We want our own six-axis collaborative robot arm. It's for small workshops that load machines and pack boxes next to people, without a fence. It has to carry 5 kg, gripper included, with the load's centre up to 50 mm beyond the tool face, and reach 922 mm from the shoulder axis to the last wrist axis. Every joint should manage 180°/s and swing at least 140° each way from mid travel, elbow included. It should come back to a taught point within 0.05 mm. One fitter has to lift it onto the bench, so 25 kg at most. It stands upright.

It goes on pedestals we already sell: four M8 threads on a 132 mm circle, and two 8 mm pins on the same circle, halfway between bolts. Grippers bolt on by ISO 9409-1-50-4-M6 and plug into an eight-pin M8 socket with 24 V at 1.5 A. The control box exists too. It gives 48 V, fused at 15 A, through a single cable with an eight-contact M23 plug, and has separate safety lines for the drives and for holding the arm. No arm wiring on the outside please, it snags, but leave customers somewhere to clip an air hose. We also want a teach button at the tool end.

Shops are dusty and get splashed, so IP54, and 0 to 45 °C. If power goes, the arm must hold its pose, and someone must be able to free a trapped hand without drive power. Service people should be able to change a worn joint on site without opening its gear. Plan for 2,000 arms a year.

## Design

## What 5 kg at full stretch asks of each axis

I split the 922 mm into a 425 mm upper arm, a 395 mm forearm and a 102 mm wrist offset. The tool face stands 100 mm from J5. With the load's centre 50 mm further out, the worst lever at the shoulder is 425 + 395 + √(102² + 150²) = 1,001 mm, so the load alone makes 49 N m.

Estimated link masses add 9.81 × (8.6 × 0.21 + 3.2 × 0.65 + 1.4 × 0.82 + 1.4 × 0.92 + 0.6 × 0.94) = 68 N m. Seal drag adds about 1.4 N m on large joints and 0.6 N m on small ones.

| Axis | Needed to hold, N m | Motor through gear, N m | Gear's average limit, N m | Brake at output, N m |
|---|---|---|---|---|
| J1 | no gravity | 135 | 140 | 200 |
| J2 | 118 | 135 | 140 | 200 |
| J3 | 52 | 135 | 140 | 200 |
| J4 | 12 | 15 | 14 | 40 |
| J5 | 9 | 15 | 14 | 40 |
| J6 | little, load on axis | 15 | 14 | 40 |

The large motor gives 1.93 N m at 12 A; × 100 × 0.7 efficiency = 135. The small one gives 0.25 × 100 × 0.6 = 15, and its gear limits that to 14. At 180°/s the output turns at 30 rpm and the motor at 3,000 rpm, its rated speed.

J1 is sized by acceleration. The stretched arm has about 10 kg m², and the motor's rotor adds about 3 through the gear's 100², so the 150 N m peak reaches full speed in 0.3 s. J2 has only 32 N m to spare when it lifts the stretched arm, and then takes about 1.3 s.

J1's crossed roller bearing takes J2's moment as tilting: 117 N m over an 89 mm race is 1.3 kN a side, to be confirmed against the gear unit's moment rating.

## Folding past itself, and staying exact

| Choice | Taken | Loses, and why |
|---|---|---|
| Elbow | upper arm beside the shoulder, forearm back over J1 | a fork in one plane: at 140°, 80 mm tubes overlap out to 40 / tan 20° = 110 mm from the pivot, so the fork must be that long |
| Gear | strain wave, 100 to 1 | planetary: 3 arcmin of backlash is 0.8 mm at 922 mm |
| Joint sizes | two, three of each | a medium J3 would be lighter, but adds a third set of joint pieces |
| Wires | through hollow shafts, twisting | outside loops: ruled out |
| Seam screws | along the axis, from under the cap | radial screws: heads and holes at every seam to seal |

The upper arm's middle plane lies 138.5 mm from J1's. That leaves 57 mm between the two tubes, or 54.5 mm at the hose pads.

## One joint layout in two sizes

From seam to cap come output flange, gear with crossed roller bearing, bearing carrier, web, motor, brake, two encoder rings, drive board and cap. The size 25 gear is 110 mm across and sets a 116 mm housing; the size 14 gear is 70 mm and sets 78 mm.

Each joint reads an 18-bit ring on the motor and one on the output. One output step is 0.02 mm at full reach, and the motor ring resolves finer through the gear. Carrier and gear ring share one bore with a 0.01 mm shrink fit, so the wave generator runs centred when cold. The large housing outgrows its iron gear ring by about 0.0009 mm per °C, so about 11 °C of warming frees it; whether its screws then keep it centred is to be worked out.

The large board loses about 3.5 W. A gap pad and an aluminium spreader lead most of that to the motor case.

## Tubes sized by bending, not strength

The upper arm is an 85 × 4 mm tube. At its collar groove, 117 N m over 14,900 mm³ is 8 MPa; tripled for notches, 24 against a fatigue strength of about 95. Stiffness decides: the payload's 39 N m at mid-tube bends the 291 mm length by 0.2 mrad, or 0.15 mm at the load. A 60 × 4 mm tube would give three times that. The forearm carries less and is 78 × 3 mm.

## Wires through six turning axes

A power pair, a bus pair, a drive-enable line and a brake line run from board to board; only the two pairs go on through J6 to the tool. They pass cable tubes of 17 mm bore in the large joints and 8 mm in the small. A slit bush and a slit grommet grip them at one end of the tube and just past the other, so the twist is spread between. Both go on after the plugs have passed.

The brake line alone feeds the brake coils, so the box can lift a brake with the drives dead.

## Pieces and processes

| Pieces | Material | Process | What it asks of the shape |
|---|---|---|---|
| Base, six housings, elbow | A356 | gravity die cast, milled, painted | draft; sand cores in housings and elbow |
| Arm tubes | 6061-T6 | sawn tube, bored | straight, with bored sockets |
| Flanges, carriers, hubs, motor cases | 6061-T6 | turned, drilled | round, few set-ups |
| Motor shafts | 42CrMo4 | turned, hardened, ground | plain lands for bearings and seals |
| Tool ring and flange | 6061-T6 | turned, milled; anodising isn't in the parts list yet | ISO face in one clamping |
| Cap rings, hose pads | PC-ABS | injection moulded | draft |
| Collars | TPE | injection moulded | one way out of the mould |
| Covers, cap plates, bridges | 5052-H32 | laser cut or stamped | flat |
| Heat spreaders | 6063-T6 | extruded, sawn, drilled | one constant section |

The large housing's motor room is 107 mm wide behind a 101 mm mouth, so it needs a sand core. Pressure die casting can't hold one, and its trapped gas would blister in heat treatment. At 6,000 housings of each size a year, a permanent die is worth having.

Gears, frameless motors, spring brakes, encoder rings, bearings, seals, sockets and the teach button are bought.

## Building it, and changing a joint

The housing is warmed to 70 °C, which opens its 85 mm seat by about 0.1 mm. Rotor unit and gear then drop in, and no press force passes a bearing. Stator, brake, encoders and board follow from the cap side. Each joint is run in and calibrated on the bench.

A joint goes onto its link by captive output screws. A long key reaches them from the open cap through notches in the board and flutes in the motor case.

J2 and J3 part from the upper arm at twelve M4 screws under each soft collar, driven along the tube with 8.5 mm from its wall to the screw's axis. J4's flange screws are inside the forearm tube, which must first be unscrewed, warmed and drawn off.

## Against the brief

The safety-rated monitor named here for people nearby isn't yet in the model that follows, and holds up its release.

- **Reach 922 mm:** met.
- **5 kg, 50 mm out:** met for holding, with 118 of 135 N m at J2 and 12 of 14 at J4. For full life the gears are rated only 87 N m at J2 and 10 N m at J4, so life with long stretched work is to be tested. It falls with the cube of torque, at J2 to (87 / 118)³ = 40%, so such work must be limited or the gear enlarged.
- **180°/s:** met one axis at a time. J2 at full torque and speed takes about 14 A of the 15 A, so the controller must limit the axes together.
- **Next to people, no fence:** missed. One axis alone moves the stretched arm's load at 3.1 m/s, several together move it faster, and the 57 mm between the tubes can trap a hand. A safety-rated monitor must limit speed and contact force, to values worked out from ISO/TS 15066 and tested; work near people gets slower. Whether it sits in the box or on the drive boards has to be worked out too.
- **140° each way:** met, with ±160° at the elbow and ±175° elsewhere. Software ends the travel and keeps the links apart; there are no hard stops. How much of its swing J2 can use below level depends on the pedestal's height and width.
- **0.05 mm:** to be tested.
- **25 kg:** met, 22 kg.
- **Pedestal:** the four 9 mm bolt holes on 132 mm fit. The two 8 mm pin holes have only the general ±0.2 mm, and need a close size and position.
- **Tool face, sockets, teach button, hose clips, no outside wiring:** met, with four M6 on 50 mm, eight pins for 1.5 A and four hose pads. The box plug's contact order is to be confirmed.
- **IP54:** to be tested. Seams have O-rings and caps have foam; the shoulder cap breathes through felt, the likeliest leak.
- **0 to 45 °C:** to be tested. I estimate 74 °C at the large board in 45 °C air, and it slows the arm at 75 °C. At 0 °C stiff grease eats into J2's spare torque; how far is to be measured.
- **Holding without power:** met, 200 against 118 N m at J2. The tool sinks an estimated 1 mm before the brake bites. Caught swinging down at 180°/s, the stretched arm takes 13 × 3.14 / (200 − 117) = 0.5 s and about 45° to stop, so the monitor's speed limit must cover that too.
- **Freeing a hand:** the brake line lifts a brake with the drives dead. The force to push the arm by hand is to be tested, and a raised arm must be held up meanwhile, or it sinks onto a hand beneath it. As a trapped person can't do that, each arm needs a label, not yet in the parts list, to stick beside the box's release button. It must tell helpers to take the arm's weight before one of them presses the button, and then to lift the arm off the hand.
- **Joint change on site:** met for five joints. Missed for J4, which is a bench job. It must be stocked built into a spare forearm, which parts at the J3 and J4 seams on site but costs more than a joint; the buyer has yet to agree.
- **2,000 a year:** the processes suit it, but bench time to run in 12,000 joints has to be worked out.

design.py (build123d, millimetres) builds the pieces and their assembly, and ends with product, the parts list, where each made piece names the folder of its shop programs. Its other words: bodies: what moves as one, the first standing still; joins: how the copies of a body hold; joints: a tree, each at 0 in the pose drawn; couples: gears, screws, belts and cables; order: each copy with the way it comes from, and how far; show: about six seconds of the product at work; stands: false if it is held, hung or bolted down; mounted: what a wall, door or bench holds; carries: the load of its use; yearly: how many are made in a year; spec: the ratings, loads, sizes and flows of such a product; drives: what moves each axis; tools: tool points with their payload; harnesses: wires and cables with their ends, holds and runs, cut to length; tolerances: datums, sizes and fits that matter, by piece. Part 1 of 3:

FILE: design.py
"""Six-axis collaborative arm, 5 kg at 922 mm, with three large and three small strain wave joints."""
import math
from functools import cache

from build123d import *


# ---------------------------------------------------------------- axes
SHOULDER_HEIGHT = 152
UPPER_ARM = 425
FOREARM = 395
WRIST_OFFSET = 102  # arm plane to J5, and J4 to J6
TOOL_OFFSET = 100  # J5 to the tool face
LEAN = 50  # upper arm, back from upright
TRAVEL, ELBOW_TRAVEL = 175, 160  # each way from mid travel
RATIO, SPEED, PAYLOAD, VOLTS = 100, 180, 5, 48

# ---------------------------------------------------------------- shop sizes
LEAD_IN, SEAL_LEAD = 0.4, 30  # chamfers, and the angle of the cone that opens a seal's lip
PILOT_PLAY, LINK_PLAY = 0.02, 0.05  # inside a joint, and between links
BOND_PLAY, BEARING_PLAY, LAP_PLAY = 0.04, 0.02, 0.1  # retaining compound: hubs, bearings, tube joints
SLIP_PLAY, CLOSE_PLAY, PRESS = 0.02, 0.01, 0.01  # g6 under a slid-on bearing, g5 where the gear is centred, m5 under a rotor bearing, which has C3 clearance for it
REAM_STOCK = 0.2
HEAD_SINK = 0.15  # countersunk heads, under their face
SEAM = 0.4
PITCH = {2.5: 0.45, 3: 0.5, 4: 0.7, 5: 0.8, 6: 1}
CLEARANCE = {2.5: 2.9, 3: 3.4, 4: 4.5, 5: 5.5, 8: 9}
CAP_HEAD = {2.5: (4.5, 2), 3: (5.5, 2.5), 4: (7, 3)}  # ISO 4762: head, key
BUTTON_HEAD = {2.5: (4.7, 1.4, 1.5), 3: (5.7, 1.65, 2), 5: (9.5, 2.75, 3)}  # ISO 7380: head, height, key
SUNK_HEAD = {2.5: (5.6, 1.5), 3: (6.72, 2)}  # ISO 10642: head, key

# ---------------------------------------------------------------- common to all joints
MARK_WIDTH, MARK_LENGTH, MARK_DEPTH = 1.5, 2.8, 0.6  # zero marks at the seams
CAP_SEAT, CAP_LIP, CAP_LEDGE, CAP_DRAFT = 0.6, 1.2, 3, 0.1
CAP_SCREW, CAP_GRIP, CAP_THREAD, CAP_SKIRT = 8, 1.5, 6.5, 3
CAP_BOSS, CAP_BOSS_PLAY, CAP_CLEAR = 1.6, 0.3, 0.15  # a boss's wall, its room in the gasket, and the rim's over the housing's lip
SHEET = 1.5
GASKET, GASKET_ROOM = 1.5, 1  # foam under the caps, squeezed by a third
CORD, GROOVE = 1.5, 2  # O-rings at the seams and under the base, and the width of their grooves
SEAM_SEAL_Z, SEAM_GLAND, SEAM_LEAD = 6, 1.3, (0.5, 2)  # squeezed 13 % on the bearing's ground ring, which a cone of 14 degrees leads in
CARRIER_CORD, CARRIER_GLAND, CARRIER_GROOVE = 1, 0.8, 1.25  # O-ring between carrier and circular spline, squeezed 20 %
FLANGE_SCREWS, FLANGE_THREAD, FLANGE_SLOT, FLANGE_PIN_SINK = 4, 4.5, (4, 3.05), 0.5  # they hold the output flange on the gear, under its face
VENT_PITCH, VENT_HOLES, VENT_FILTER = 3.5, [2] * 11 + [1.5] * 2, 1  # the shoulder's cap: rings of holes from the middle outward
AIR_GAP, MAGNET_REACH = 0.6, 2
CARRIER_FLANGE, REGISTER, OUTPUT_THREAD = 2.5, 2, 8.5
DOWEL, DOWEL_LENGTH, DOWEL_PROUD, DOWEL_HOLE, DOWEL_ANGLE = 3, 8, 2.5, 3.02, 90  # one in each seat between links
SPLINE_PIN_PLAY, GUIDE_PLAY, GUIDE_ANGLES = 0.1, 0.2, (80, 265)
RIM_NOTCH, RIM_NOTCH_DEPTH = 6, 17.5  # lets the key pass the mouth
BOARD, BOARD_HOLE, READER, READER_GAP, RING = 1.6, 3.2, (4, 4, 0.9), 0.6, 2.9
PILLAR_FLATS, PILLAR_STUD, BRIDGE_PILLAR = 5.5, 6, 8
BRIDGE_WIDTH, BRIDGE_EYE, BRIDGE_GAP, BUSH = 7.8, 14, 0.7, 4  # the gap is a part of the grommet's hole
ELBOW_GRIP = 3  # bore of J3's bush and grommet, which close on the wrist's thinner wires
HOLE_ANGLE, CAP_ANGLE, CASE_ANGLE, PILLAR_ANGLE, BRAKE_ANGLE = 15, 45, 50, 25, 90
BRIDGE_ANGLE = PILLAR_ANGLE + 90
FLAT = 0.6  # drives the brake's hub
SPREADER_ANGLE, SPREADER_LENGTH, SPREADER_X, SPREADER_SHELF = 80, 35, (29, 38.5, 46.5), 3.3  # x: the shelf's tip, and the two sides of the foot
SPREADER_HOLES, SPREADER_GRIP, SPREADER_SCREW = [(42.5, -13), (42.5, 13)], 14, (3, 20)
THERMAL_PAD, THERMAL_PAD_X, THERMAL_GAP = (16, 34, 1.5), 37.5, 1.2  # squeezed 20 %


class JointSize:
    """One size of joint. Its frame: z along the axis from the seam toward the cap, x toward the branch."""

    def __init__(self, **sizes):
        vars(self).update(sizes)
        self.z_brim = self.flange - self.recess
        self.z_outer = self.z_brim + self.brim
        self.z_heads = self.z_outer + self.bearing_width
        self.z_spline = self.z_heads + 1
        self.z_chamber = self.z_heads + self.screw + 1
        self.z_carrier = self.z_spline + self.spline_width
        self.z_web = self.z_carrier + CARRIER_FLANGE
        self.z_motor = self.z_web + self.web
        self.z_floor = self.z_motor + REGISTER
        self.z_collar = self.z_carrier - 0.7
        self.z_cam = self.z_collar - self.cam_length
        self.z_key = self.z_cam + self.cam_length / 2
        self.z_front = self.z_carrier + self.motor_seal[2] + 1
        self.z_stack = self.z_motor + self.screw + 1 + self.winding
        self.z_roof = self.z_stack + self.stack + self.winding + 1
        self.z_brake = self.z_roof + self.roof
        self.z_spring = self.z_brake - self.lip - self.spring[3]
        self.z_rear = self.z_spring - self.rear[2]
        self.z_end = self.z_brake + self.brake_length - 1.5
        self.z_board = self.z_brake + self.pillar
        self.z_ring = self.z_board - READER[2] - READER_GAP - RING
        self.z_bridge = self.z_board + BOARD + BRIDGE_PILLAR
        self.z_rim = self.height + CAP_CLEAR
        self.z_seat = self.height - CAP_SEAT
        self.z_gasket = self.z_seat - GASKET_ROOM
        self.z_tube = 1 - self.recess
        self.z_nose = self.z_tube + self.tube_seat + 0.8
        self.z_hub = self.z_nose + 1 + self.nose_seal[2]
        self.cup_bore = self.teeth_d - 4 * self.cup_wall
        self.lead_r = self.stator_d / 2 - 5
        self.pin_angle = HOLE_ANGLE + 180 / self.screws
        self.z_pin = self.z_web + self.spline_pin[2] - self.spline_pin[1]
        self.pin_room = self.z_carrier - self.z_pin + 0.5
        self.guide_room = self.guide[1] - self.guide[2] + 1.5
        self.screw_reach = self.output_screw - self.z_heads - self.recess
        self.spline_bore = self.spline_d - CLOSE_PLAY - PRESS
        self.flute_pcd = self.output_pcd - self.key_way + self.flute
        self.rim_notch_pcd = self.output_pcd + self.key_way - RIM_NOTCH
        self.flange_pcd = self.gear_d - 10
        self.flange_pin_angle = self.pin_angle + 180 + 360 / self.screws
        self.seam_groove_d = self.gear_d + 2 * SEAM_GLAND
        self.chamber_d = self.gear_d + 0.5
        self.seat_d = self.d - 2 * CAP_LIP
        self.skirt_d = self.mouth_d - 1
        self.boss = CLEARANCE[self.cap_screw] + 2 * CAP_BOSS


LARGE = JointSize(
    name="Large", axes=(0, 1, 2), d=116, height=135.5, branch_z=73.5, branch_d=115.5, branch_x=65, blend=6,
    cap_d=116, cap_edge=2, cap_height=4, plate_d=94, cap_pcd=107, cap_screw=3,
    wall=4.5, mouth_d=101, rim=11, port_d=94, web=6, web_bore=64, recess=3, flange=3,  # housing
    frame=25, gear_d=110, brim=4, brim_bore=88, cup_wall=0.6, teeth_d=63.5, spline_d=85, spline_width=10,  # gear
    bearing_bore=68, race_d=89, bearing_width=21, cam_length=15, cam_hub=40,
    screw=4, screws=12, output_pcd=102, spline_pcd=77, output_screw=35, spline_screw=25, flange_screw=(3, 10), branch_thread=15,
    key_way=4.5, way_angle=5, head_pocket=7.5, flute=10, spline_pin=(4, 12, 3), guide=(4, 40, 8),  # pins: size, length, pressed in by
    shaft_bore=21, key=(4, 10, 2.5), circlip=(28.6, 1.5, 5, 3.5), tube_bore=17, tube_seat=7, grommet=(6, 4),
    nose_seal=(25, 35, 4), motor_seal=(35, 42, 4), carrier_seal=67, seal_lead=2.5, front=(30, 42, 7), rear=(25, 37, 7), steady=(20, 27, 4),
    stator_d=85, stack=23, gap_d=63, rotor_bore=51, winding=5.5, bare_rim=2.2, slots=18, poles=20, spring=(31, 36.6, 0.4, 1.5),  # motor
    case_d=100, case_pcd=92, case_screw=55, roof=5, lip=1.5, slot=10,
    brake_d=76, brake_length=15, brake_pcd=68, brake_screw=(3, 20), brake_plate=2.5, brake_lead_angle=245,
    motor_ring=(42, 56), output_ring=36, reader_angles=(0, 0, 180), pillar=23, board_d=100, board_notch=14,
    plugs=dict(branch=(32, -26), branch_signals=(37, 11), shaft=(0, -43), shaft_signals=(-12, -22), wrist=(-12, -33), motor=(-29, 29), brake=(-31, -31)),
    power_wire="AWG16 PTFE flex", motor_wire="AWG16 PTFE flex",
    cuts=dict(tube=136, shaft=66, wrist=45, shaft_signals=40, port=50, branch=30, branch_signals=30, motor=62, brake=55),  # free lengths of wire
    gear_torque=87, gear_lasting=140, motor_torque=2.4, brake_torque=2, brake_watts=9, rated=135, peak=150, phase_amps=12, bus_amps=15)
SMALL = JointSize(
    name="Small", axes=(3, 4, 5), d=78, height=98.5, branch_z=54, branch_d=77.6, branch_x=48, blend=7,
    cap_d=79.5, cap_edge=1.5, cap_height=3.5, plate_d=61, cap_pcd=71, cap_screw=2.5,
    wall=4, mouth_d=65, rim=11, port_d=56, web=4.5, web_bore=36, recess=5, flange=3,  # housing
    frame=14, gear_d=70, brim=2.5, brim_bore=48, cup_wall=0.4, teeth_d=35.6, spline_d=50, spline_width=6,  # gear
    bearing_bore=38, race_d=54, bearing_width=14, cam_length=9, cam_hub=23,
    screw=3, screws=8, output_pcd=64, spline_pcd=44, output_screw=25, spline_screw=20, flange_screw=(3, 8), branch_thread=6.5,
    key_way=4, way_angle=15, head_pocket=6, flute=6, spline_pin=(2.5, 8, 2), guide=(3, 24, 6),  # pins: size, length, pressed in by
    shaft_bore=11, key=(2, 8, 1.2), circlip=(16.2, 1, 3.8, 2.3), tube_bore=8, tube_seat=5, grommet=(5, 3),
    nose_seal=(15, 21, 3), motor_seal=(21, 29, 4), carrier_seal=36.5, seal_lead=2, front=(17, 26, 5), rear=(15, 24, 5), steady=(10, 15, 4),
    stator_d=50, stack=8, gap_d=35, rotor_bore=26, winding=4, bare_rim=1.6, slots=12, poles=14, spring=(20, 23.6, 0.25, 1),  # motor
    case_d=64, case_pcd=57, case_screw=35, roof=5, lip=1.2, slot=7,
    brake_d=48, brake_length=12, brake_pcd=42, brake_screw=(2.5, 16), brake_plate=1.8, brake_lead_angle=240,
    motor_ring=(25, 33), output_ring=21, reader_angles=(0, 90, 270), pillar=20, board_d=64, board_notch=9,
    plugs=dict(branch=(24, -4), branch_signals=(18.5, 6), shaft=(11, 23), shaft_signals=(1, 25), motor=(-21.5, 0), brake=(-10.5, -21)),
    power_wire="AWG20 PTFE flex", motor_wire="AWG22 PTFE flex",
    cuts=dict(tube=93, shaft=35, shaft_signals=38, port=28, branch=35, branch_signals=28, motor=62, brake=40),  # free lengths of wire
    gear_torque=10, gear_lasting=14, motor_torque=0.25, brake_torque=0.4, brake_watts=5, rated=14, peak=28, phase_amps=2, bus_amps=6)
SIZES = [LARGE] * 3 + [SMALL] * 3

# ---------------------------------------------------------------- base
BASE_HEIGHT = SHOULDER_HEIGHT - LARGE.branch_z
FOOT_D, FOOT_HEIGHT, CONE_TOP, CONE_BLEND, BASE_DRAFT = 149, 17, 63, 15, 0.3
FOOT_PCD, FOOT_BOLT = 132, 8
POCKET_FLOOR, POCKET_X, POCKET_R, POCKET_FLARE, POCKET_BLEND = 20, 66.7, 8.5, 38, 3
FOOT_PIN, FOOT_PIN_DEPTH, FOOT_PIN_ANGLE = 8, 10, 45
BASE_BORE, COVER_SEAL, COVER_PCD, COVER_D, COVER_RECESS, COVER_SCREWS, COVER_ANGLE = 100, 102, 112, 120, 4, 8, 22.5
COVER_SCREW, COVER_THREAD, GLAND = 6, 5.5, 1.2  # the cover's O-ring is squeezed 20 %
BASE_SEAT_ANGLE = 90 + LARGE.way_angle - HOLE_ANGLE
INLET_ANGLE, INLET_Z, INLET_SEAT, INLET_SPOT, INLET_THREAD, INLET_TAIL, INLET_BARREL = 135, 36, 61, 36, (20, 1.5), 15, (23, 20)
INLET_HEXAGON = 28  # across the corners; the spot face takes a box spanner
# M23 power insert, 3 + PE + 4, as (x, y, diameter). Contact 2 is earth: it leads
INLET_CONTACTS = {"1": (0, -6, 2), "2": (5, -3, 2), "3": (5, 3, 2), "4": (0, 6, 2), "A": (-4, -5, 1), "B": (-6, -2, 1), "C": (-6, 2, 1), "D": (-4, 5, 1)}
INLET_EARTH, INLET_EARTH_LEAD = "2", 1.5
EARTH_AT, EARTH_Z, EARTH_BOSS, EARTH_SPOT, EARTH_LUG = (0, -41), 26, 12, 14, 0.8

# ---------------------------------------------------------------- links
ARM_TUBE_D, ARM_TUBE_WALL, ARM_SOCKET = 85, 4, 78
ARM_FLANGE, ARM_FLANGE_BORE, LAP = 5, 64, 30
ARM_SCREWS, ARM_SCREW_Z = 6, 9
ARM_TUBE_Z = ARM_FLANGE - LARGE.recess
ARM_TUBE = UPPER_ARM - 2 * (LARGE.branch_x + ARM_TUBE_Z)
COLLAR_LENGTH, COLLAR_KNEE, COLLAR_TOP_D, COLLAR_WALL = 23, 9, 93, 2
COLLAR_SEAT, COLLAR_BORE, COLLAR_LIP, COLLAR_PLAY = 84, 82.3, 2.5, 0.2  # its lip sits in a groove of the tube, stretched 2 %
ELBOW_X, ELBOW_FULLNESS = 81, (0.65, 0.55)  # outer and inner side of the bend
ELBOW_WALLS = (7, 6, 5, 4.5, 4.5, 4.5, 4.5, 5.5, 7)  # from J3 to the tube
ELBOW_MOUTH, ELBOW_RIM = 92, 14
FORE_TUBE_D, FORE_TUBE_WALL, FORE_SOCKET, FORE_FLOOR, FORE_PORT = 78, 3, 72.5, 24.5, 56
FORE_TUBE = FOREARM - ELBOW_X - SMALL.branch_x
ELBOW_BORE = FORE_TUBE_D - 2 * ELBOW_WALLS[-1]
FORE_SCREW_ANGLES, FORE_SCREW_ROWS = (-45, 0, 45), (6.5, 15.5)  # flush, on the side toward the upper arm
PAD, PAD_CORNER, PAD_DRAFT, PAD_HOLE = (45, 20, 2.5), 5, 15, 2.5  # for the clips of the user's hoses
ARM_PADS, FORE_PADS = (83, 187), (76, 194)  # from the branches of J2 and J4
PAD_PEG, PAD_PEG_PLAY, PAD_HOLE_DEPTH = (6, 5), 0.15, 6
TIE_HOLE, TIE_SPAN, TIE_GROOVE = 3.4, 7, (3.5, 1.5)  # a cable tie passes two holes in each spigot, and lies in a groove under the tube
TIE_Z, FORE_TIE_Z = 22, sum(FORE_SCREW_ROWS) / 2

# ---------------------------------------------------------------- tool end, in J6's frame
TOOL_D, TOOL_SPLIT, TOOL_STEP = 79, -13, -39.5
TOOL_FACE = SMALL.branch_z - TOOL_OFFSET
BOSS_D, TOOL_RECESS, TOOL_RECESS_DEPTH, TOOL_PCD, TOOL_THREAD, TOOL_PIN, TOOL_HOLE_DEPTH = 63, 31.5, 12, 50, 6, 6, 8  # ISO 9409-1-50-4-M6
SLEEVE_PCD, SLEEVE_SCREWS, SLEEVE_ANGLE, SLEEVE_SCREW, SLEEVE_THREAD = 70, 8, 22.5, (2.5, 30), 5  # their heads lie flush
TOOL_BORE, TOOL_FLOOR, TOOL_PILOT, TOOL_SPACER = 58, -32.5, 2, (2.7, 4.5, 3)
TOOL_POCKET, TOOL_BOARD_Z, TOOL_PORT, TOOL_BOARD_D, TOOL_BOARD_PORT, TOOL_BOARD_PCD, TOOL_BOARD_ANGLE = 54, -9, 40, 53, 8, 46, 75
TOOL_DOWEL = 14  # passes the ring, and clocks both the joint and the flange
PORT_Z, PORT_SEAT, PORT_SPOT, PORT_TAIL = -24, 38, 15, 13
BUTTON_THREAD, SOCKET_THREAD, SOCKET_BARREL, SOCKET_ANGLE = (12, 0.75), (10, 0.75), (8, 8), 270
SOCKET_SPOT, SOCKET_HEXAGON, SOCKET_PINS, SOCKET_PIN_PCD, SOCKET_PIN = 19, 14, 8, 3.8, 0.7
TOOL_PLUGS = dict(arm=(-17, 4), arm_signals=(-11, 16), socket=(-4, -19), button=(14, 13))


# ---------------------------------------------------------------- sketches and features
def polar(r, angle, z=None):
    at = (r * math.cos(math.radians(angle)), r * math.sin(math.radians(angle)))
    return at if z is None else (*at, z)


def stepped(z, *steps, bore=False, edge=LEAD_IN):
    """(diameter, z) corners of a stepped shaft or bore that starts at z. Each step is (diameter, end).

    Proud corners are chamfered, and two fits of one size meet in a slope.
    """
    way, air = (-1, 1e3) if bore else (1, -1e3)
    sizes, corners = [air, *(d for d, _ in steps), air], []
    for (d, end), before, after in zip(steps, sizes, sizes[2:]):
        broken = d - 2 * way * edge
        corners += [(broken, z), (d, z + edge)] if d and way * (d - before) > 3 * edge else [(d, z + (abs(d - before) < 0.1))]
        corners += [(d, end - edge), (broken, end)] if d and way * (d - after) > 3 * edge else [(d, end)]
        z = end
    return corners


def half_section(outside, inside=(), rounds=()):
    """The face between two runs of (diameter, z) corners, to revolve about z. rounds: (corner, radius)."""
    with BuildSketch(Plane.XZ) as section:
        with BuildLine():
            Polyline(*[(d / 2, z) for d, z in (*outside, *reversed(inside))], close=True)
        make_face()
        for (d, z), radius in rounds:
            fillet(section.vertices().sort_by_distance((d / 2, z, 0))[0], radius)
    return section.sketch


def band(bore, d, low, high):
    """Half section of a plain ring."""
    return half_section([(d, low), (d, high)], [(bore, low), (bore, high)])


def up(z):
    return Plane.XY.offset(z)


def down(z):
    return Plane((0, 0, z), x_dir=(1, 0, 0), z_dir=(0, 0, -1))


def radial(r, angle, z):
    """A plane that looks outward at that place."""
    return Plane(polar(r, angle, z), x_dir=(0, 0, -1), z_dir=polar(1, angle, 0))


def sink(d, depth):
    """A flat-bottomed hole under each current location."""
    Cylinder(d / 2, depth, align=(Align.CENTER, Align.CENTER, Align.MAX), mode=Mode.SUBTRACT)


def tap(m, depth):
    """A thread, and its tap drill two pitches deeper."""
    sink(m, depth)
    sink(m - PITCH[m], depth + 2 * PITCH[m])


def ream(d, depth):
    """A blind reamed hole, and its drill a little deeper."""
    sink(d, depth)
    sink(round(d, 1) - REAM_STOCK, depth + 1)


def zero_marks(d, angle):
    """Two short notches in the edge of a seam's face."""
    with PolarLocations(d / 2 - MARK_DEPTH + MARK_WIDTH / 2, 2, angle):
        sink(MARK_WIDTH, MARK_LENGTH)


def gear_seat(j, face, depth):
    """The pilot bore, dowel hole and ring of threads that take a joint's output or a tube's flange."""
    seat = stepped(-j.recess - 1, (0, -j.recess), (j.gear_d, 0), bore=True)[1:]
    revolve(face.location * half_section([*seat, (0, 0)]), Axis(face.origin, face.z_dir), mode=Mode.SUBTRACT)
    with Locations(face.offset(-j.recess)):
        with PolarLocations(j.output_pcd / 2, j.screws, HOLE_ANGLE):
            tap(j.screw, depth)
        with PolarLocations(j.output_pcd / 2, 1, DOWEL_ANGLE):
            ream(DOWEL, DOWEL_LENGTH - DOWEL_PROUD)


def bolt_holes(j, pcd):
    with PolarLocations(pcd / 2, j.screws, HOLE_ANGLE):
        Cylinder(CLEARANCE[j.screw] / 2, 2 * j.height, mode=Mode.SUBTRACT)


def dowel_hole(j, depth):
    """In the face of a flange that lies in a gear seat."""
    with Locations(Pos(*polar(j.output_pcd / 2, DOWEL_ANGLE)) * down(-j.recess).location):
        ream(DOWEL_HOLE, depth)


def flange_screws(j):
    return PolarLocations(j.flange_pcd / 2, FLANGE_SCREWS, j.pin_angle)


def flange_pin_hole(j):
    with Locations(Pos(*polar(j.flange_pcd / 2, j.flange_pin_angle)) * down(-j.recess).location):
        sink(DOWEL, FLANGE_PIN_SINK + DOWEL_LENGTH)


def tie_planes(socket, angle, z, place=Location()):
    return [Plane(place * radial(socket / 2, angle, z).location * Pos(0, side * TIE_SPAN / 2)) for side in (1, -1)]


def tie_groove(socket, z):
    """Its floor's diameter, and its two flanks."""
    width, depth = TIE_GROOVE
    return socket - 2 * depth, z - width / 2, z + width / 2


def tie_point(socket, bore, z, holes, face=Plane.XY):
    floor, *flanks = tie_groove(socket, z)
    revolve(face.location * Rot(0, 0, 90) * band(floor, socket, *flanks), Axis(face.origin, face.z_dir), mode=Mode.SUBTRACT)
    with Locations(*holes):
        sink(TIE_HOLE, socket - bore)


def key_ways(j, pcd):
    """The lines on which a straight key reaches the output screws from the cap. They meet the screws in the pose as drawn, and at each screw's pitch from it."""
    return PolarLocations(pcd / 2, j.screws, j.way_angle)


# ---------------------------------------------------------------- housings
def branch_face(j):
    return radial(j.branch_x, 0, j.branch_z)


@cache
def housing_skin(j):
    with BuildPart() as skin:
        with Locations((0, 0, SEAM)):
            Cylinder(j.d / 2, j.height - SEAM, rotation=(0, 0, 180), align=(Align.CENTER, Align.CENTER, Align.MIN))
        with Locations(branch_face(j)):
            Cylinder(j.branch_d / 2, j.branch_x, align=(Align.CENTER, Align.CENTER, Align.MAX))
        fillet([e for e in skin.edges() if e.geom_type not in (GeomType.LINE, GeomType.CIRCLE)], j.blend)
    return skin.part


@cache
def housing_room(j):
    """The cored motor room and the port through the branch"""
    d, top = j.d - 2 * j.wall, j.height - j.rim
    outline = [(0, j.z_floor), (d, j.z_floor), (d, top - 5), (j.mouth_d - 4, top + 1), (0, top + 1)]
    with BuildPart() as room:
        revolve(Rot(0, 0, 180) * half_section(outline, rounds=[(outline[1], 2.5), (outline[2], 4)]), Axis.Z)
        with BuildSketch(radial(0, 0, j.branch_z)) as port:
            Circle(j.port_d / 2)
            with Locations((j.branch_z - j.z_floor - 2.5, 0)):
                Rectangle(j.port_d, j.port_d, align=(Align.MIN, Align.CENTER), mode=Mode.SUBTRACT)
            fillet(port.vertices().group_by(Axis.X)[-1], 6)
        extrude(amount=j.branch_x + 1)
    return room.part


def housing_bore(j):
    """Gear chamber, the one seat of circular spline and bearing carrier, web, the motor's register, mouth and cap seat"""
    return [(j.chamber_d + 2 * LEAD_IN, SEAM), (j.chamber_d, SEAM + LEAD_IN), (j.chamber_d, j.z_chamber),
            (j.spline_bore + 2 * LEAD_IN, j.z_chamber), (j.spline_bore, j.z_chamber + LEAD_IN), (j.spline_bore, j.z_web), (j.web_bore, j.z_web), (j.web_bore, j.z_motor),
            (j.case_d, j.z_motor), (j.case_d, j.branch_z), (j.mouth_d, j.branch_z), (j.mouth_d, j.z_gasket), (j.seat_d, j.z_gasket), (j.seat_d, j.height)]


def guide_places(j):
    return [polar(j.case_pcd / 2, angle) for angle in GUIDE_ANGLES]


def make_housing(j):
    with BuildPart() as housing:
        add(housing_skin(j))
        add(housing_room(j), mode=Mode.SUBTRACT)
        revolve(Rot(0, 0, 180) * half_section([(0, SEAM), *housing_bore(j), (0, j.height)]), Axis.Z, mode=Mode.SUBTRACT)
        revolve(Rot(0, 0, 180) * band(j.gear_d, j.seam_groove_d, SEAM_SEAL_Z, SEAM_SEAL_Z + GROOVE), Axis.Z, mode=Mode.SUBTRACT)
        gear_seat(j, branch_face(j), j.branch_thread)
        with Locations(up(j.z_motor)):
            with PolarLocations(j.spline_pcd / 2, j.screws, HOLE_ANGLE):
                sink(CLEARANCE[j.screw], j.web)
            with PolarLocations(j.case_pcd / 2, 4, CASE_ANGLE):
                sink(j.screw, j.z_motor - j.z_chamber)
            with Locations(*guide_places(j)):  # blind, like the motor case's holes over them, so that the pins are shut in
                sink(j.guide[0], j.guide[2])
        with PolarLocations(j.spline_pcd / 2, 1, j.pin_angle), Locations(down(j.z_web)):  # its dowel clocks carrier and circular spline before their seat grips them
            ream(j.spline_pin[0], j.spline_pin[2])
        with Locations(up(j.z_stack)), key_ways(j, j.output_pcd):
            sink(j.key_way, j.z_stack - j.z_chamber)
        with Locations(up(j.z_chamber + j.screw_reach)), key_ways(j, j.output_pcd):  # the loosened output screws rise into these, and stay captive
            sink(j.head_pocket, j.screw_reach)
        with Locations(up(j.height)), key_ways(j, j.rim_notch_pcd):
            sink(RIM_NOTCH, RIM_NOTCH_DEPTH)
        with Locations(up(j.z_gasket)), PolarLocations(j.cap_pcd / 2, 4, CAP_ANGLE):
            tap(j.cap_screw, CAP_THREAD)
        with Locations(down(SEAM)):
            zero_marks(j.d, 0)
        with Locations(branch_face(j)):
            zero_marks(j.branch_d, 90)
    return housing.part


# ---------------------------------------------------------------- base
def base_casting(stock=0):
    """The flared foot; stock lengthens both ends."""
    d, lean = LARGE.branch_d, 2 * BASE_DRAFT * stock / FOOT_HEIGHT
    outside = [(FOOT_D + lean, -stock), (FOOT_D - 2 * BASE_DRAFT, FOOT_HEIGHT), (d + 2 * BASE_DRAFT, CONE_TOP), (d - lean, BASE_HEIGHT + stock)]
    inside = [(BASE_BORE + (LARGE.port_d - BASE_BORE) * z / BASE_HEIGHT, z) for z in (-stock, BASE_HEIGHT + stock)]
    with BuildPart() as base:
        revolve(Rot(0, 0, 225) * half_section(outside, inside, [(p, CONE_BLEND) for p in outside[1:3]]), Axis.Z)
        with BuildSketch(up(EARTH_Z - 1)), Locations(EARTH_AT):  # earth boss
            Circle(EARTH_BOSS / 2)
            Rectangle(EARTH_BOSS, EARTH_BOSS - 2, align=(Align.CENTER, Align.MAX))
        extrude(amount=BASE_HEIGHT - EARTH_Z + 1 + stock, taper=-2)
        fillet([e for e in base.edges(Select.NEW) if e.length > BASE_HEIGHT / 2], 2)
    return base.part


def bolt_pocket():
    with BuildPart() as pocket:
        with BuildSketch(up(POCKET_FLOOR)):
            with BuildLine():
                back = CenterArc((POCKET_X, 0), POCKET_R, 90 + POCKET_FLARE, 180 - 2 * POCKET_FLARE)
                Polyline(back @ 0, back @ 0 + polar(3 * POCKET_R, POCKET_FLARE), back @ 1 + polar(3 * POCKET_R, -POCKET_FLARE), back @ 1)
            make_face()
        extrude(amount=BASE_HEIGHT, dir=(0, 0, 1))
    return pocket.part


INLET = radial(INLET_SEAT, INLET_ANGLE, INLET_Z)
BASE_SEAT = Plane((0, 0, BASE_HEIGHT), x_dir=polar(1, BASE_SEAT_ANGLE, 0), z_dir=(0, 0, 1))


def pocketed_base():
    with BuildPart() as base:
        add(base_casting())
        pocket = bolt_pocket()
        with PolarLocations(0, 4):
            add(pocket, mode=Mode.SUBTRACT)
        fillet([e for e in base.edges(Select.NEW) if e.center().Z > POCKET_FLOOR + 1], POCKET_BLEND)
    return base.part


def make_base():
    with BuildPart() as base:
        add(pocketed_base())
        gear_seat(LARGE, BASE_SEAT, OUTPUT_THREAD)
        with Locations(up(POCKET_FLOOR)), PolarLocations(FOOT_PCD / 2, 4):
            sink(CLEARANCE[FOOT_BOLT], POCKET_FLOOR)
        with Locations(down(0)):
            sink(COVER_D, COVER_RECESS)
            with PolarLocations(FOOT_PCD / 2, 2, FOOT_PIN_ANGLE):
                ream(FOOT_PIN, FOOT_PIN_DEPTH)
        revolve(band(COVER_SEAL, COVER_SEAL + 2 * GROOVE, 0, COVER_RECESS + GLAND), Axis.Z, mode=Mode.SUBTRACT)
        with Locations(down(COVER_RECESS)), PolarLocations(COVER_PCD / 2, COVER_SCREWS, COVER_ANGLE):
            tap(LARGE.cap_screw, COVER_THREAD)
        with Locations(Pos(*EARTH_AT) * down(EARTH_Z - 1).location):
            sink(EARTH_SPOT, 1)
            tap(4, OUTPUT_THREAD + 1)
        with Locations(INLET.offset(INLET_TAIL)):
            sink(INLET_SPOT, INLET_TAIL)
            sink(INLET_THREAD[0], 2 * INLET_TAIL + 5)
        with Locations(up(BASE_HEIGHT)):
            zero_marks(LARGE.branch_d, 90)
    return base.part


def make_base_cover():
    """Closes the foot from below"""
    with BuildPart() as cover:
        with BuildSketch():
            Circle(COVER_D / 2 - 0.4)
            with PolarLocations(COVER_PCD / 2, COVER_SCREWS, COVER_ANGLE):
                Circle(CLEARANCE[LARGE.cap_screw] / 2, mode=Mode.SUBTRACT)
        extrude(amount=SHEET)
    return cover.part


# ---------------------------------------------------------------- upper arm
def tube_profile(d, wall, socket, length):
    return stepped(0, (d, length), edge=0.2), stepped(0, (socket, LAP + 1), (d - 2 * wall, length - LAP - 1), (socket, length), bore=True)


def arm_screw_planes(d, z):
    return [radial(d / 2, k * 360 / ARM_SCREWS, z) for k in range(ARM_SCREWS)]


ARM_TUBE_HOLES = (ARM_SCREW_Z - ARM_TUBE_Z, ARM_TUBE + ARM_TUBE_Z - ARM_SCREW_Z)
COLLAR_GROOVE = (COLLAR_LENGTH - COLLAR_LIP - COLLAR_PLAY - ARM_TUBE_Z, COLLAR_LENGTH - ARM_TUBE_Z)  # from each end of the tube


def pad_planes(d, angle, places):
    return [radial(d / 2, angle, z) for z in places]


ARM_PAD_PLANES = pad_planes(ARM_TUBE_D, 180, [z - ARM_TUBE_Z for z in ARM_PADS])
FORE_PAD_PLANES = pad_planes(FORE_TUBE_D, 0, FORE_PADS)
ARM_TIE_HOLES, FORE_TIE_HOLES = tie_planes(ARM_SOCKET, 180, TIE_Z), tie_planes(FORE_SOCKET, 180, FORE_TIE_Z)


def make_upper_arm_tube():
    with BuildPart() as tube:
        revolve(half_section(*tube_profile(ARM_TUBE_D, ARM_TUBE_WALL, ARM_SOCKET, ARM_TUBE)), Axis.Z)
        for edges in (COLLAR_GROOVE, [ARM_TUBE - z for z in COLLAR_GROOVE]):
            revolve(band(COLLAR_SEAT, ARM_TUBE_D + 1, *sorted(edges)), Axis.Z, mode=Mode.SUBTRACT)
        for z in ARM_TUBE_HOLES:
            with Locations(*arm_screw_planes(ARM_TUBE_D + 2, z)):
                sink(CLEARANCE[5], 2 * ARM_TUBE_WALL)
        with Locations(*[plane.offset(1) for plane in ARM_PAD_PLANES]):
            sink(PAD_PEG[0], 2 * ARM_TUBE_WALL)
    return tube.part


def pad_saddle():
    return Pos(0, 0, -FORE_TUBE_D / 2) * Rot(0, 90, 0) * Solid.make_cylinder(FORE_TUBE_D / 2, 4 * PAD[0], up(-2 * PAD[0]))


def make_tube_pad():
    """Its peg locates it and closes the tube's hole. On the stouter tube the glue fills a tenth under its middle."""
    (length, width, height), peg = PAD, PAD_PEG[0] - PAD_PEG_PLAY
    with BuildPart() as pad:
        with BuildSketch(up(-SHEET)):
            RectangleRounded(length, width, PAD_CORNER)
        extrude(amount=SHEET + height, taper=PAD_DRAFT)
        fillet(pad.edges().group_by(Axis.Z)[-1], 1)
        add(pad_saddle(), mode=Mode.SUBTRACT)
        with BuildSketch(down(0.5)):
            Circle(peg / 2)
        extrude(amount=PAD_PEG[1] + 0.5, taper=1)
        with BuildSketch(down(height)):
            Circle(PAD_HOLE / 2)
        extrude(amount=PAD_HOLE_DEPTH, taper=1, mode=Mode.SUBTRACT)
    return pad.part


def arm_flange_profile():
    end = ARM_TUBE_Z + LAP
    return (stepped(-LARGE.recess, (LARGE.gear_d - LINK_PLAY, ARM_TUBE_Z), (ARM_SOCKET - LAP_PLAY, end)),
            stepped(-LARGE.recess, (ARM_FLANGE_BORE, end), bore=True))


def make_arm_flange():
    """Bolted to the branch, then bonded and screwed into the tube under the collar"""
    with BuildPart() as flange:
        revolve(half_section(*arm_flange_profile()), Axis.Z)
        bolt_holes(LARGE, LARGE.output_pcd)
        dowel_hole(LARGE, ARM_FLANGE)
        with Locations(*arm_screw_planes(ARM_SOCKET, ARM_SCREW_Z)):
            sink(5, ARM_SOCKET - ARM_FLANGE_BORE)
        tie_point(ARM_SOCKET, ARM_FLANGE_BORE, TIE_Z, ARM_TIE_HOLES)
    return flange.part


def collar_profile():
    d, bore, roof, walls = LARGE.branch_d, COLLAR_BORE, COLLAR_LENGTH - COLLAR_LIP, 2 * COLLAR_WALL
    return ([(d, 0), (d - 0.4, COLLAR_KNEE), (COLLAR_TOP_D, COLLAR_LENGTH), (bore, COLLAR_LENGTH)],
            [(d - walls, 0), (d - 0.4 - walls, COLLAR_KNEE - 0.7), (COLLAR_TOP_D - 1, roof), (bore, roof)])


def make_collar():
    """Soft, and drawn at its free size. It is slid back along the tube to reach the screws."""
    outside, inside = collar_profile()
    with BuildPart() as collar:
        revolve(Rot(0, 0, 180) * half_section(outside, inside, [(outside[1], 12), (outside[2], 4), (inside[1], 12 - COLLAR_WALL), (inside[2], 2)]), Axis.Z)
    return collar.part


# ---------------------------------------------------------------- forearm
def fore_screw_planes(d, rows, angle=0):
    return [radial(d / 2, angle + side, z) for z in rows for side in FORE_SCREW_ANGLES]


ELBOW_END = radial(ELBOW_X, 0, -LARGE.branch_x)
ELBOW_THREADS = [Plane(ELBOW_END.location * plane.location) for plane in fore_screw_planes(FORE_SOCKET, FORE_SCREW_ROWS, 180)]
ELBOW_TIE_HOLES = tie_planes(FORE_SOCKET, 0, TIE_Z, ELBOW_END.location)
FORE_TUBE_ROWS = (*FORE_SCREW_ROWS, *(FORE_TUBE - z for z in FORE_SCREW_ROWS))
FORE_SCREWS = fore_screw_planes(FORE_TUBE_D - 2 * HEAD_SINK, FORE_TUBE_ROWS)


@cache
def elbow_bend(walls=(0,) * len(ELBOW_WALLS)):
    """Circles that span the outer and the inner side of a quarter bend, from J3's seam to the tube."""
    sides = []
    for way, fullness in zip((-1, 1), ELBOW_FULLNESS):
        start, end = Vector(way * LARGE.branch_d / 2, 0, 0), ELBOW_END.origin + Vector(0, 0, way * FORE_TUBE_D / 2)
        corner = Vector(start.X, 0, end.Z)
        sides.append(Edge.make_bezier(start, start + (corner - start) * fullness, end + (corner - end) * fullness, end))
    circles = []
    for k, wall in enumerate(walls):
        outer, inner = (side @ (k / (len(walls) - 1)) for side in sides)
        across = (inner - outer).normalized()
        plane = Plane((outer + inner) / 2, x_dir=across, z_dir=across.cross(Vector(0, 1, 0)))
        circles.append(plane.location * Wire.make_circle((inner - outer).length / 2 - wall))
    return Solid.make_loft(circles)


def elbow_room(walls=ELBOW_WALLS):
    """The cored hollow, which leaves a rim for the output screws"""
    rim = [(ELBOW_MOUTH, 3 - ELBOW_RIM), (ELBOW_MOUTH, 1)]
    with BuildPart() as room:
        add(elbow_bend(walls))
        revolve(half_section([(1.5 * ELBOW_MOUTH, -2 * ELBOW_RIM), (1.5 * ELBOW_MOUTH, 1)], rim, [(rim[0], 4)]), Axis.Z, mode=Mode.SUBTRACT)
    return room.part


def make_elbow():
    with BuildPart() as elbow:
        add(elbow_bend())
        add(elbow_room(), mode=Mode.SUBTRACT)
        spigot = stepped(-1, (FORE_TUBE_D, 0), (FORE_SOCKET - LAP_PLAY, LAP))[-3:]
        revolve(ELBOW_END.location * Rot(0, 0, 180) * half_section(spigot, [(ELBOW_BORE, 0), (ELBOW_BORE, LAP)]), Axis(ELBOW_END.origin, ELBOW_END.z_dir))
        gear_seat(LARGE, up(0), OUTPUT_THREAD)
        zero_marks(LARGE.branch_d, 0)
        with Locations(*ELBOW_THREADS):
            sink(3, FORE_SOCKET - ELBOW_BORE)
        tie_point(FORE_SOCKET, ELBOW_BORE, TIE_Z, ELBOW_TIE_HOLES, ELBOW_END)
    return elbow.part


def make_forearm_tube():
    with BuildPart() as tube:
        revolve(Rot(0, 0, 90) * half_section(*tube_profile(FORE_TUBE_D, FORE_TUBE_WALL, FORE_SOCKET, FORE_TUBE)), Axis.Z)
        with Locations(*[plane.offset(1) for plane in FORE_SCREWS]):
            CounterSinkHole(CLEARANCE[3] / 2, SUNK_HEAD[3][0] / 2 + 1, 2 * FORE_TUBE_WALL, 90)
        with Locations(*[plane.offset(1) for plane in FORE_PAD_PLANES]):
            sink(PAD_PEG[0], 2 * FORE_TUBE_WALL)
    return tube.part


def forearm_flange_profile():
    j = SMALL
    return (stepped(-j.recess, (j.gear_d - LINK_PLAY, 0.5), (FORE_SOCKET - LAP_PLAY, LAP)),
            stepped(-j.recess, (FORE_PORT, FORE_FLOOR - j.recess), (j.gear_d, LAP), bore=True))


def make_forearm_flange():
    """Bolted to the first wrist housing, then screwed into the tube, with a weak compound that lets go when warmed"""
    with BuildPart() as flange:
        revolve(half_section(*forearm_flange_profile()), Axis.Z)
        bolt_holes(SMALL, SMALL.output_pcd)
        dowel_hole(SMALL, SMALL.flange)
        with Locations(*fore_screw_planes(FORE_SOCKET, FORE_SCREW_ROWS)):
            sink(3, FORE_SOCKET - FORE_PORT)
        tie_point(FORE_SOCKET, FORE_PORT, FORE_TIE_Z, FORE_TIE_HOLES)
    return flange.part


# ---------------------------------------------------------------- made pieces inside a joint
def output_flange_profile(j):
    shaft, seal, width = j.nose_seal
    return (stepped(-j.recess, (j.gear_d - LINK_PLAY, j.z_brim), (j.brim_bore - PILOT_PLAY, j.z_brim + 1.3), (seal + 6, j.z_hub)),
            stepped(-j.recess, (j.tube_bore, j.z_tube), (j.steady[0], j.z_tube + j.tube_seat), (shaft + 2, j.z_hub - width), (seal, j.z_hub), bore=True, edge=0.3))


def make_output_flange(j):
    """Closes the grease room, and is pinned and screwed to the gear for good. Both its clamped faces get flange sealant"""
    with BuildPart() as flange:
        revolve(half_section(*output_flange_profile(j)), Axis.Z)
        bolt_holes(j, j.output_pcd)
        dowel_hole(j, j.flange)
        with BuildSketch(up(-j.recess)), PolarLocations(j.flange_pcd / 2, 1, j.flange_pin_angle):  # the dowel only clocks it; the pilot centres it
            SlotOverall(*FLANGE_SLOT)
        extrude(amount=j.flange, mode=Mode.SUBTRACT)
        with flange_screws(j), Locations(down(-j.recess)):
            CounterSinkHole(CLEARANCE[j.flange_screw[0]] / 2, SUNK_HEAD[j.flange_screw[0]][0] / 2 + HEAD_SINK, j.flange, 90)
    return flange.part


def cable_tube_profile(j):
    end = j.z_ring + RING
    return (stepped(j.z_tube, (j.steady[0] - SLIP_PLAY, end), edge=0.3),
            stepped(j.z_tube, (j.tube_bore, end), bore=True, edge=0.2))


def make_cable_tube(j):
    with BuildPart() as tube:
        revolve(half_section(*cable_tube_profile(j)), Axis.Z)
    return tube.part


def motor_shaft_profile(j):
    """Nose seal, wave generator, motor seal, front bearing, rotor hub, rear bearing, brake and encoder hub. A cone leads to each seal's land."""
    nose, collar, cone = j.nose_seal[0], j.motor_seal[0], j.seal_lead / 2 / math.tan(math.radians(SEAL_LEAD))
    outside = stepped(j.z_nose, (nose, j.z_cam - 2.5 * j.circlip[1]), (j.front[0] - CLOSE_PLAY, j.z_collar), (collar, j.z_front),
                      (j.front[0] + PRESS, j.z_front + j.front[2]), (j.front[0] - BOND_PLAY, j.z_rear), (j.rear[0] + PRESS, j.z_spring), (j.rear[0] - BOND_PLAY, j.z_end), edge=0.3)
    edge = max(k for k, (d, _) in enumerate(outside) if d == collar)
    outside[edge:edge + 2] = (collar, j.z_front - cone), (collar - j.seal_lead, j.z_front)
    outside[:2] = (nose - j.seal_lead, j.z_nose), (nose, j.z_nose + cone)
    return outside, stepped(j.z_nose, (j.shaft_bore, j.z_end), bore=True, edge=0.3)


def make_motor_shaft(j):
    width, length, depth = j.key
    with BuildPart() as shaft:
        revolve(Rot(0, 0, 180) * half_section(*motor_shaft_profile(j)), Axis.Z)
        revolve(band(j.circlip[0], j.cam_hub, j.z_cam - j.circlip[1] - 0.1, j.z_cam), Axis.Z, mode=Mode.SUBTRACT)  # DIN 471 groove
        with BuildSketch(radial(j.front[0] / 2, 0, j.z_key)):  # DIN 6885 keyway
            SlotOverall(length, width)
        extrude(amount=-depth, mode=Mode.SUBTRACT)
        with Locations((j.rear[0] / 2 - FLAT, 0, j.z_brake)):
            Box(j.rear[0], j.rear[0], j.brake_length, align=(Align.MIN, Align.CENTER, Align.MIN), mode=Mode.SUBTRACT)
    return shaft.part


def rotor_hub_profile(j):
    """Its neck holds the front bearing against the shaft's collar, and the magnet ring stops on its flange."""
    low, flange, top = j.z_front + j.front[2], j.z_stack - MAGNET_REACH, j.z_rear - 0.8
    return (stepped(low, (j.front[0] + 2.6, flange - 1.5), (j.rotor_bore + 3, flange), (j.rotor_bore - BOND_PLAY, top), edge=0.3),
            stepped(low, (j.front[0], top), bore=True, edge=0.3))


def make_rotor_hub(j):
    with BuildPart() as hub:
        revolve(half_section(*rotor_hub_profile(j)), Axis.Z)
    return hub.part


def bearing_carrier_profile(j):
    top = j.z_front + j.front[2]
    return (stepped(j.z_carrier, (j.spline_d - CLOSE_PLAY, j.z_web), (j.motor_seal[1] + 6, top)),
            stepped(j.z_carrier, (j.motor_seal[1], j.z_front - 1), (j.front[1] - 3, j.z_front), (j.front[1] - PRESS, top), bore=True, edge=0.3))

def make_bearing_carrier(j):
    with BuildPart() as carrier:
        revolve(half_section(*bearing_carrier_profile(j)), Axis.Z)
        revolve(band(j.carrier_seal, j.carrier_seal + 2 * CARRIER_GROOVE, j.z_carrier, j.z_carrier + CARRIER_GLAND), Axis.Z, mode=Mode.SUBTRACT)  # inside the screws and the dowel
        bolt_holes(j, j.spline_pcd)
        with Locations(up(j.z_web)), PolarLocations(j.spline_pcd / 2, 1, j.pin_angle):
            sink(j.spline_pin[0] + SPLINE_PIN_PLAY, CARRIER_FLANGE)
    return carrier.part


def motor_case_profile(j):
    heads = j.spline_pcd + CAP_HEAD[j.screw][0]
    relief = [(heads + 1.7, j.z_motor + j.screw + 1)] if heads + 1 > j.stator_d else []
    return (stepped(j.z_motor, (j.case_d - PILOT_PLAY, j.z_brake)),
            stepped(j.z_motor, *relief, (j.stator_d + 0.05, j.z_stack + j.stack), (j.stator_d - 2, j.z_rear),
                    (j.rear[1] + BEARING_PLAY, j.z_brake - j.lip), (j.spring[0] - 0.5, j.z_brake), bore=True, edge=0.3))


def spreader_places():
    return [tuple(Vector(hole).rotate(Axis.Z, SPREADER_ANGLE))[:2] for hole in SPREADER_HOLES]


def make_motor_case(j):
    with BuildPart() as case:
        revolve(half_section(*motor_case_profile(j)), Axis.Z)
        revolve(band(j.rear[1] + 6, j.stator_d - 2, j.z_rear, j.z_roof), Axis.Z, mode=Mode.SUBTRACT)  # room for the end windings
        with BuildSketch(up(j.z_brake)), PolarLocations(j.case_d / 2, 2):  # ways for the harness and the motor's leads
            SlotCenterToCenter(j.case_d - 2 * j.lead_r, j.slot)
        extrude(amount=-j.roof - 1, mode=Mode.SUBTRACT)
        with Locations(up(j.z_brake)):
            with PolarLocations(j.case_pcd / 2, 4, CASE_ANGLE):
                sink(CLEARANCE[j.screw], j.z_brake - j.z_motor)
            with PolarLocations(j.case_pcd / 2, 4, PILLAR_ANGLE):
                tap(3, PILLAR_STUD + 1)
            with PolarLocations(j.brake_pcd / 2, 3, BRAKE_ANGLE):
                sink(j.brake_screw[0], j.roof)
            with key_ways(j, j.flute_pcd):
                sink(j.flute, j.z_brake - j.z_motor)
            if j is LARGE:
                with Locations(*spreader_places()):
                    tap(SPREADER_SCREW[0], PILLAR_STUD + 1)
        with Locations(up(j.z_motor + j.guide_room)), Locations(*guide_places(j)):
            sink(j.guide[0] + GUIDE_PLAY, j.guide_room)
    return case.part


SPREADER_HEIGHT = LARGE.pillar - THERMAL_GAP


def spreader_section():
    (tip, inner, outer), under = SPREADER_X, SPREADER_HEIGHT - SPREADER_SHELF
    with BuildSketch(Plane.XZ) as section:
        Polygon((inner, 0), (outer, 0), (outer, SPREADER_HEIGHT), (tip, SPREADER_HEIGHT), (tip, under), (inner, under), align=None)
        fillet(section.vertices().sort_by_distance((inner, under, 0))[1:], 0.5)
        fillet(section.vertices().sort_by_distance((inner, under, 0))[0], 1.5)
    return section.sketch


def make_heat_spreader():
    """It stands in thermal paste on the motor case, and reaches over the brake to the pad under a large board's switches."""
    with BuildPart() as spreader:
        extrude(spreader_section(), amount=SPREADER_LENGTH / 2, both=True)
        with Locations(up(SPREADER_HEIGHT)), Locations(*SPREADER_HOLES):
            sink(CAP_HEAD[SPREADER_SCREW[0]][0] + 0.5, SPREADER_HEIGHT - SPREADER_GRIP)
            sink(CLEARANCE[SPREADER_SCREW[0]], SPREADER_HEIGHT)
    return spreader.part


def encoder_hub_profile(j):
    low, top = j.z_end - j.brake_length / 3, j.z_ring + 1.2
    return (stepped(low, (j.steady[1] + 4, j.z_ring - 2), (j.motor_ring[1], j.z_ring), (j.motor_ring[0] - BOND_PLAY, top), edge=0.3),
            stepped(low, (j.rear[0], j.z_end), (j.shaft_bore + 2.5, j.z_ring - j.steady[2]), (j.steady[1] + BEARING_PLAY, j.z_ring), (j.output_ring + 1.5, top), bore=True, edge=0.3))


def make_encoder_hub(j):
    with BuildPart() as hub:
        revolve(half_section(*encoder_hub_profile(j)), Axis.Z)
    return hub.part


def bridge_outline(j):
    """(x, y, radius) corners of one arm, from the eye's upper edge round the end."""
    x, y, eye = (j.case_pcd + BRIDGE_WIDTH) / 2, BRIDGE_WIDTH / 2, BRIDGE_EYE / 2
    upper = [(eye, eye, 3), (2 * eye, y, 3), (x, y, y - 0.1)]
    return upper + [(x, -y, r) for x, y, r in reversed(upper)]


def make_cable_bridge(j):
    """Its eye is open to one side for the wires, and the slit grommet is snapped in round them."""
    corners = [(side * x, side * y, r) for side in (1, -1) for x, y, r in bridge_outline(j)][::-1]
    with BuildPart() as bridge:
        with BuildSketch() as blank:
            Polygon(*[corner[:2] for corner in corners], align=None)
            for x, y, radius in corners:
                fillet(blank.vertices().sort_by_distance((x, y, 0))[0], radius)
            Circle(j.grommet[0] / 2, mode=Mode.SUBTRACT)
            Rectangle(BRIDGE_GAP * j.grommet[0], BRIDGE_EYE, align=(Align.CENTER, Align.MIN), mode=Mode.SUBTRACT)
            with PolarLocations(j.case_pcd / 2, 2):
                Circle(BOARD_HOLE / 2, mode=Mode.SUBTRACT)
        extrude(amount=SHEET)
    return bridge.part


def make_drive_board(j):
    with BuildPart() as board:
        with BuildSketch():
            Circle(j.board_d / 2)
            Circle(j.tube_bore / 2, mode=Mode.SUBTRACT)
            for angle in (0, 180, j.brake_lead_angle):  # notches for the harness and the leads
                with PolarLocations(j.board_d / 2, 1, angle):
                    Circle(j.board_notch / 2, mode=Mode.SUBTRACT)
            with key_ways(j, j.output_pcd):
                Circle(j.key_way / 2, mode=Mode.SUBTRACT)
            with PolarLocations(j.case_pcd / 2, 4, PILLAR_ANGLE):
                Circle(BOARD_HOLE / 2, mode=Mode.SUBTRACT)
        extrude(amount=BOARD)
    return board.part


# ---------------------------------------------------------------- caps
def cap_ring_profile(j):
    """The show side from the rim to the ledge under the plate, and the hidden side with the skirt that centres the gasket."""
    top, low, ledge = j.height + j.cap_height, j.z_seat - CAP_SKIRT, j.plate_d - 2 * CAP_LEDGE
    skirt = [(j.skirt_d, j.z_seat), (j.skirt_d, low + 0.9), (j.skirt_d - 0.8, low), (j.skirt_d - 2.6, low), (j.skirt_d - 2.8, j.z_seat)]
    return ([(j.cap_d, j.z_rim), (j.cap_d - CAP_DRAFT, j.height + j.cap_edge), (j.plate_d + 2, top), (j.plate_d + CAP_DRAFT, top), (j.plate_d, top - SHEET), (ledge, top - SHEET)],
            [(j.seat_d - 0.3, j.z_rim), (j.seat_d - 0.5, j.z_seat), *skirt, (j.plate_d - 1, top - 2 * SHEET), (ledge + CAP_DRAFT, top - 2 * SHEET)])


def cap_screw_pin(j):
    """A sunk screw hole, with its draft."""
    seat, head, hole = j.z_seat + CAP_GRIP, BUTTON_HEAD[j.cap_screw][0] + 0.4, CLEARANCE[j.cap_screw]
    low, top = j.z_seat, j.height + j.cap_height
    with BuildPart() as pin:
        revolve(half_section([(0, low), (hole, low), (hole + CAP_DRAFT, seat), (head, seat), (head + 2 * CAP_DRAFT, top), (0, top)]), Axis.Z)
    return pin.part


def cap_boss(j):
    """A horseshoe round a screw, down to the tapped face. It is open inward, where the gasket passes"""
    hole = CLEARANCE[j.cap_screw]
    with BuildPart() as boss:
        with BuildSketch(up(j.z_gasket)):
            with Locations(((j.cap_pcd - hole) / 2 + CAP_BOSS_PLAY, 0)):
                Rectangle(j.boss, j.boss, align=(Align.MIN, Align.CENTER))
            Circle(gasket_d(j) / 2, mode=Mode.INTERSECT)
            with Locations((j.cap_pcd / 2 - hole, 0)):
                SlotCenterToCenter(2 * hole, hole, mode=Mode.SUBTRACT)
        extrude(amount=GASKET_ROOM)
    return boss.part


def make_cap_ring(j):
    """It stands on its four bosses, which set the gasket's squeeze. The screws are only seated, with 0.15 and 0.08 N m (16 MPa under their heads), and their patches lock them."""
    show, hidden = cap_ring_profile(j)
    with BuildPart() as ring:
        revolve(half_section(show, hidden, [(show[1], 0.6)]), Axis.Z)
        boss, pin = cap_boss(j), cap_screw_pin(j)
        with PolarLocations(0, 4, CAP_ANGLE):
            add(boss)
        with PolarLocations(j.cap_pcd / 2, 4, CAP_ANGLE):
            add(pin, mode=Mode.SUBTRACT)
    return ring.part


def make_cap_plate(j):
    with BuildPart() as plate:
        with BuildSketch():
            Circle(j.plate_d / 2 - 0.15)
        extrude(amount=SHEET)
    return plate.part


def vent_rings():
    """(hole, radius, count) of each ring."""
    return [(hole, k * VENT_PITCH, max(6 * k, 1)) for k, hole in enumerate(VENT_HOLES)]


def make_vent_plate():
    with BuildPart() as plate:
        add(make_cap_plate(LARGE))
        with BuildSketch():
            for hole, radius, count in vent_rings():
                with PolarLocations(radius, count):
                    Circle(hole / 2)
        extrude(amount=SHEET, mode=Mode.SUBTRACT)
    return plate.part


def make_vent_filter():
    """Water-repellent polyester felt, bonded behind the holes against dust and splashes"""
    with BuildPart() as felt:
        with BuildSketch():
            Circle(LARGE.plate_d / 2 - CAP_LEDGE - 0.2)
        extrude(amount=VENT_FILTER)
    return felt.part


def gasket_d(j):
    return j.seat_d - 0.6


def make_cap_gasket(j):
    """Closed-cell EPDM, drawn at its free thickness and stuck to the cap, which lifts off once its screws are out"""
    with BuildPart() as gasket:
        with BuildSketch():
            Circle(gasket_d(j) / 2)
            Circle(j.skirt_d / 2, mode=Mode.SUBTRACT)
            with PolarLocations((j.cap_pcd - CLEARANCE[j.cap_screw]) / 2, 4, CAP_ANGLE):
                RectangleRounded(j.boss, j.boss + 2 * CAP_BOSS_PLAY, 2 * CAP_BOSS_PLAY, align=(Align.MIN, Align.CENTER), mode=Mode.SUBTRACT)
        extrude(amount=GASKET)
    return gasket.part


# ---------------------------------------------------------------- tool end
BUTTON, SOCKET = radial(PORT_SEAT, 0, PORT_Z), radial(PORT_SEAT, SOCKET_ANGLE, PORT_Z)
TOOL_DOWEL_Z = DOWEL_PROUD - SMALL.recess - TOOL_DOWEL
TOOL_DOWEL_DEPTH = TOOL_SPLIT - TOOL_DOWEL_Z + 0.5


def tool_ring_profile():
    low = TOOL_SPLIT - TOOL_PILOT
    return (stepped(low, (TOOL_BORE - LINK_PLAY, TOOL_SPLIT), (TOOL_D, 0), edge=0.3),
            stepped(low, (TOOL_POCKET, TOOL_BOARD_Z), (TOOL_PORT, -SMALL.recess), (SMALL.gear_d, 0), bore=True))


def make_tool_ring():
    """Its face toward the tool flange gets flange sealant"""
    with BuildPart() as ring:
        revolve(half_section(*tool_ring_profile()), Axis.Z)
        with Locations(up(-SMALL.recess)):
            with PolarLocations(SMALL.output_pcd / 2, SMALL.screws, HOLE_ANGLE):
                sink(SMALL.screw, -SMALL.recess - TOOL_SPLIT)
            with PolarLocations(SMALL.output_pcd / 2, 1, DOWEL_ANGLE):
                sink(DOWEL, -SMALL.recess - TOOL_SPLIT)
        with Locations(down(TOOL_SPLIT)), PolarLocations(SLEEVE_PCD / 2, SLEEVE_SCREWS, SLEEVE_ANGLE):
            tap(SLEEVE_SCREW[0], SLEEVE_THREAD)
        with Locations(down(TOOL_BOARD_Z)), PolarLocations(TOOL_BOARD_PCD / 2, 3, TOOL_BOARD_ANGLE):
            sink(2.5, -SMALL.recess - TOOL_BOARD_Z)
        zero_marks(TOOL_D, 0)
    return ring.part


def tool_flange_profile():
    floor = TOOL_FACE + TOOL_RECESS_DEPTH
    recess = stepped(TOOL_FACE, (TOOL_RECESS, floor), (0, TOOL_FLOOR), (TOOL_BORE, TOOL_SPLIT), bore=True)
    return stepped(TOOL_FACE, (BOSS_D, TOOL_STEP), (TOOL_D, TOOL_SPLIT), edge=0.3), recess


def make_tool_flange():
    with BuildPart() as flange:
        revolve(Rot(0, 0, 180) * half_section(*tool_flange_profile()), Axis.Z)
        with Locations(down(TOOL_FACE)):
            with PolarLocations(TOOL_PCD / 2, 4, 45):
                tap(TOOL_THREAD, TOOL_HOLE_DEPTH)
                CounterSinkHole(TOOL_THREAD / 2, TOOL_THREAD / 2 + LEAD_IN, 1, 90)
            with PolarLocations(TOOL_PCD / 2, 1):
                ream(TOOL_PIN, TOOL_HOLE_DEPTH)
                CounterSinkHole(TOOL_PIN / 2, TOOL_PIN / 2 + LEAD_IN, 1, 90)
        with Locations(up(TOOL_SPLIT)), PolarLocations(SMALL.output_pcd / 2, 1, DOWEL_ANGLE):
            ream(DOWEL_HOLE, TOOL_DOWEL_DEPTH)
        with Locations(down(TOOL_STEP)), PolarLocations(SLEEVE_PCD / 2, SLEEVE_SCREWS, SLEEVE_ANGLE):
            CounterSinkHole(CLEARANCE[SLEEVE_SCREW[0]] / 2, SUNK_HEAD[SLEEVE_SCREW[0]][0] / 2 + HEAD_SINK, TOOL_SPLIT - TOOL_STEP, 90)
        for port, thread, spot in ((BUTTON, BUTTON_THREAD, PORT_SPOT), (SOCKET, SOCKET_THREAD, SOCKET_SPOT)):
            with Locations(port.offset(2)):
                sink(spot, 2)
                sink(thread[0], PORT_TAIL)
    return flange.part


def make_tool_board():
    """Tool supply, inputs and outputs"""
    with BuildPart() as board:
        with BuildSketch():
            Circle(TOOL_BOARD_D / 2)
            Circle(TOOL_BOARD_PORT / 2, mode=Mode.SUBTRACT)
            with PolarLocations(TOOL_BOARD_PCD / 2, 3, TOOL_BOARD_ANGLE):
                Circle(1.35, mode=Mode.SUBTRACT)
        extrude(amount=BOARD)
    return board.part
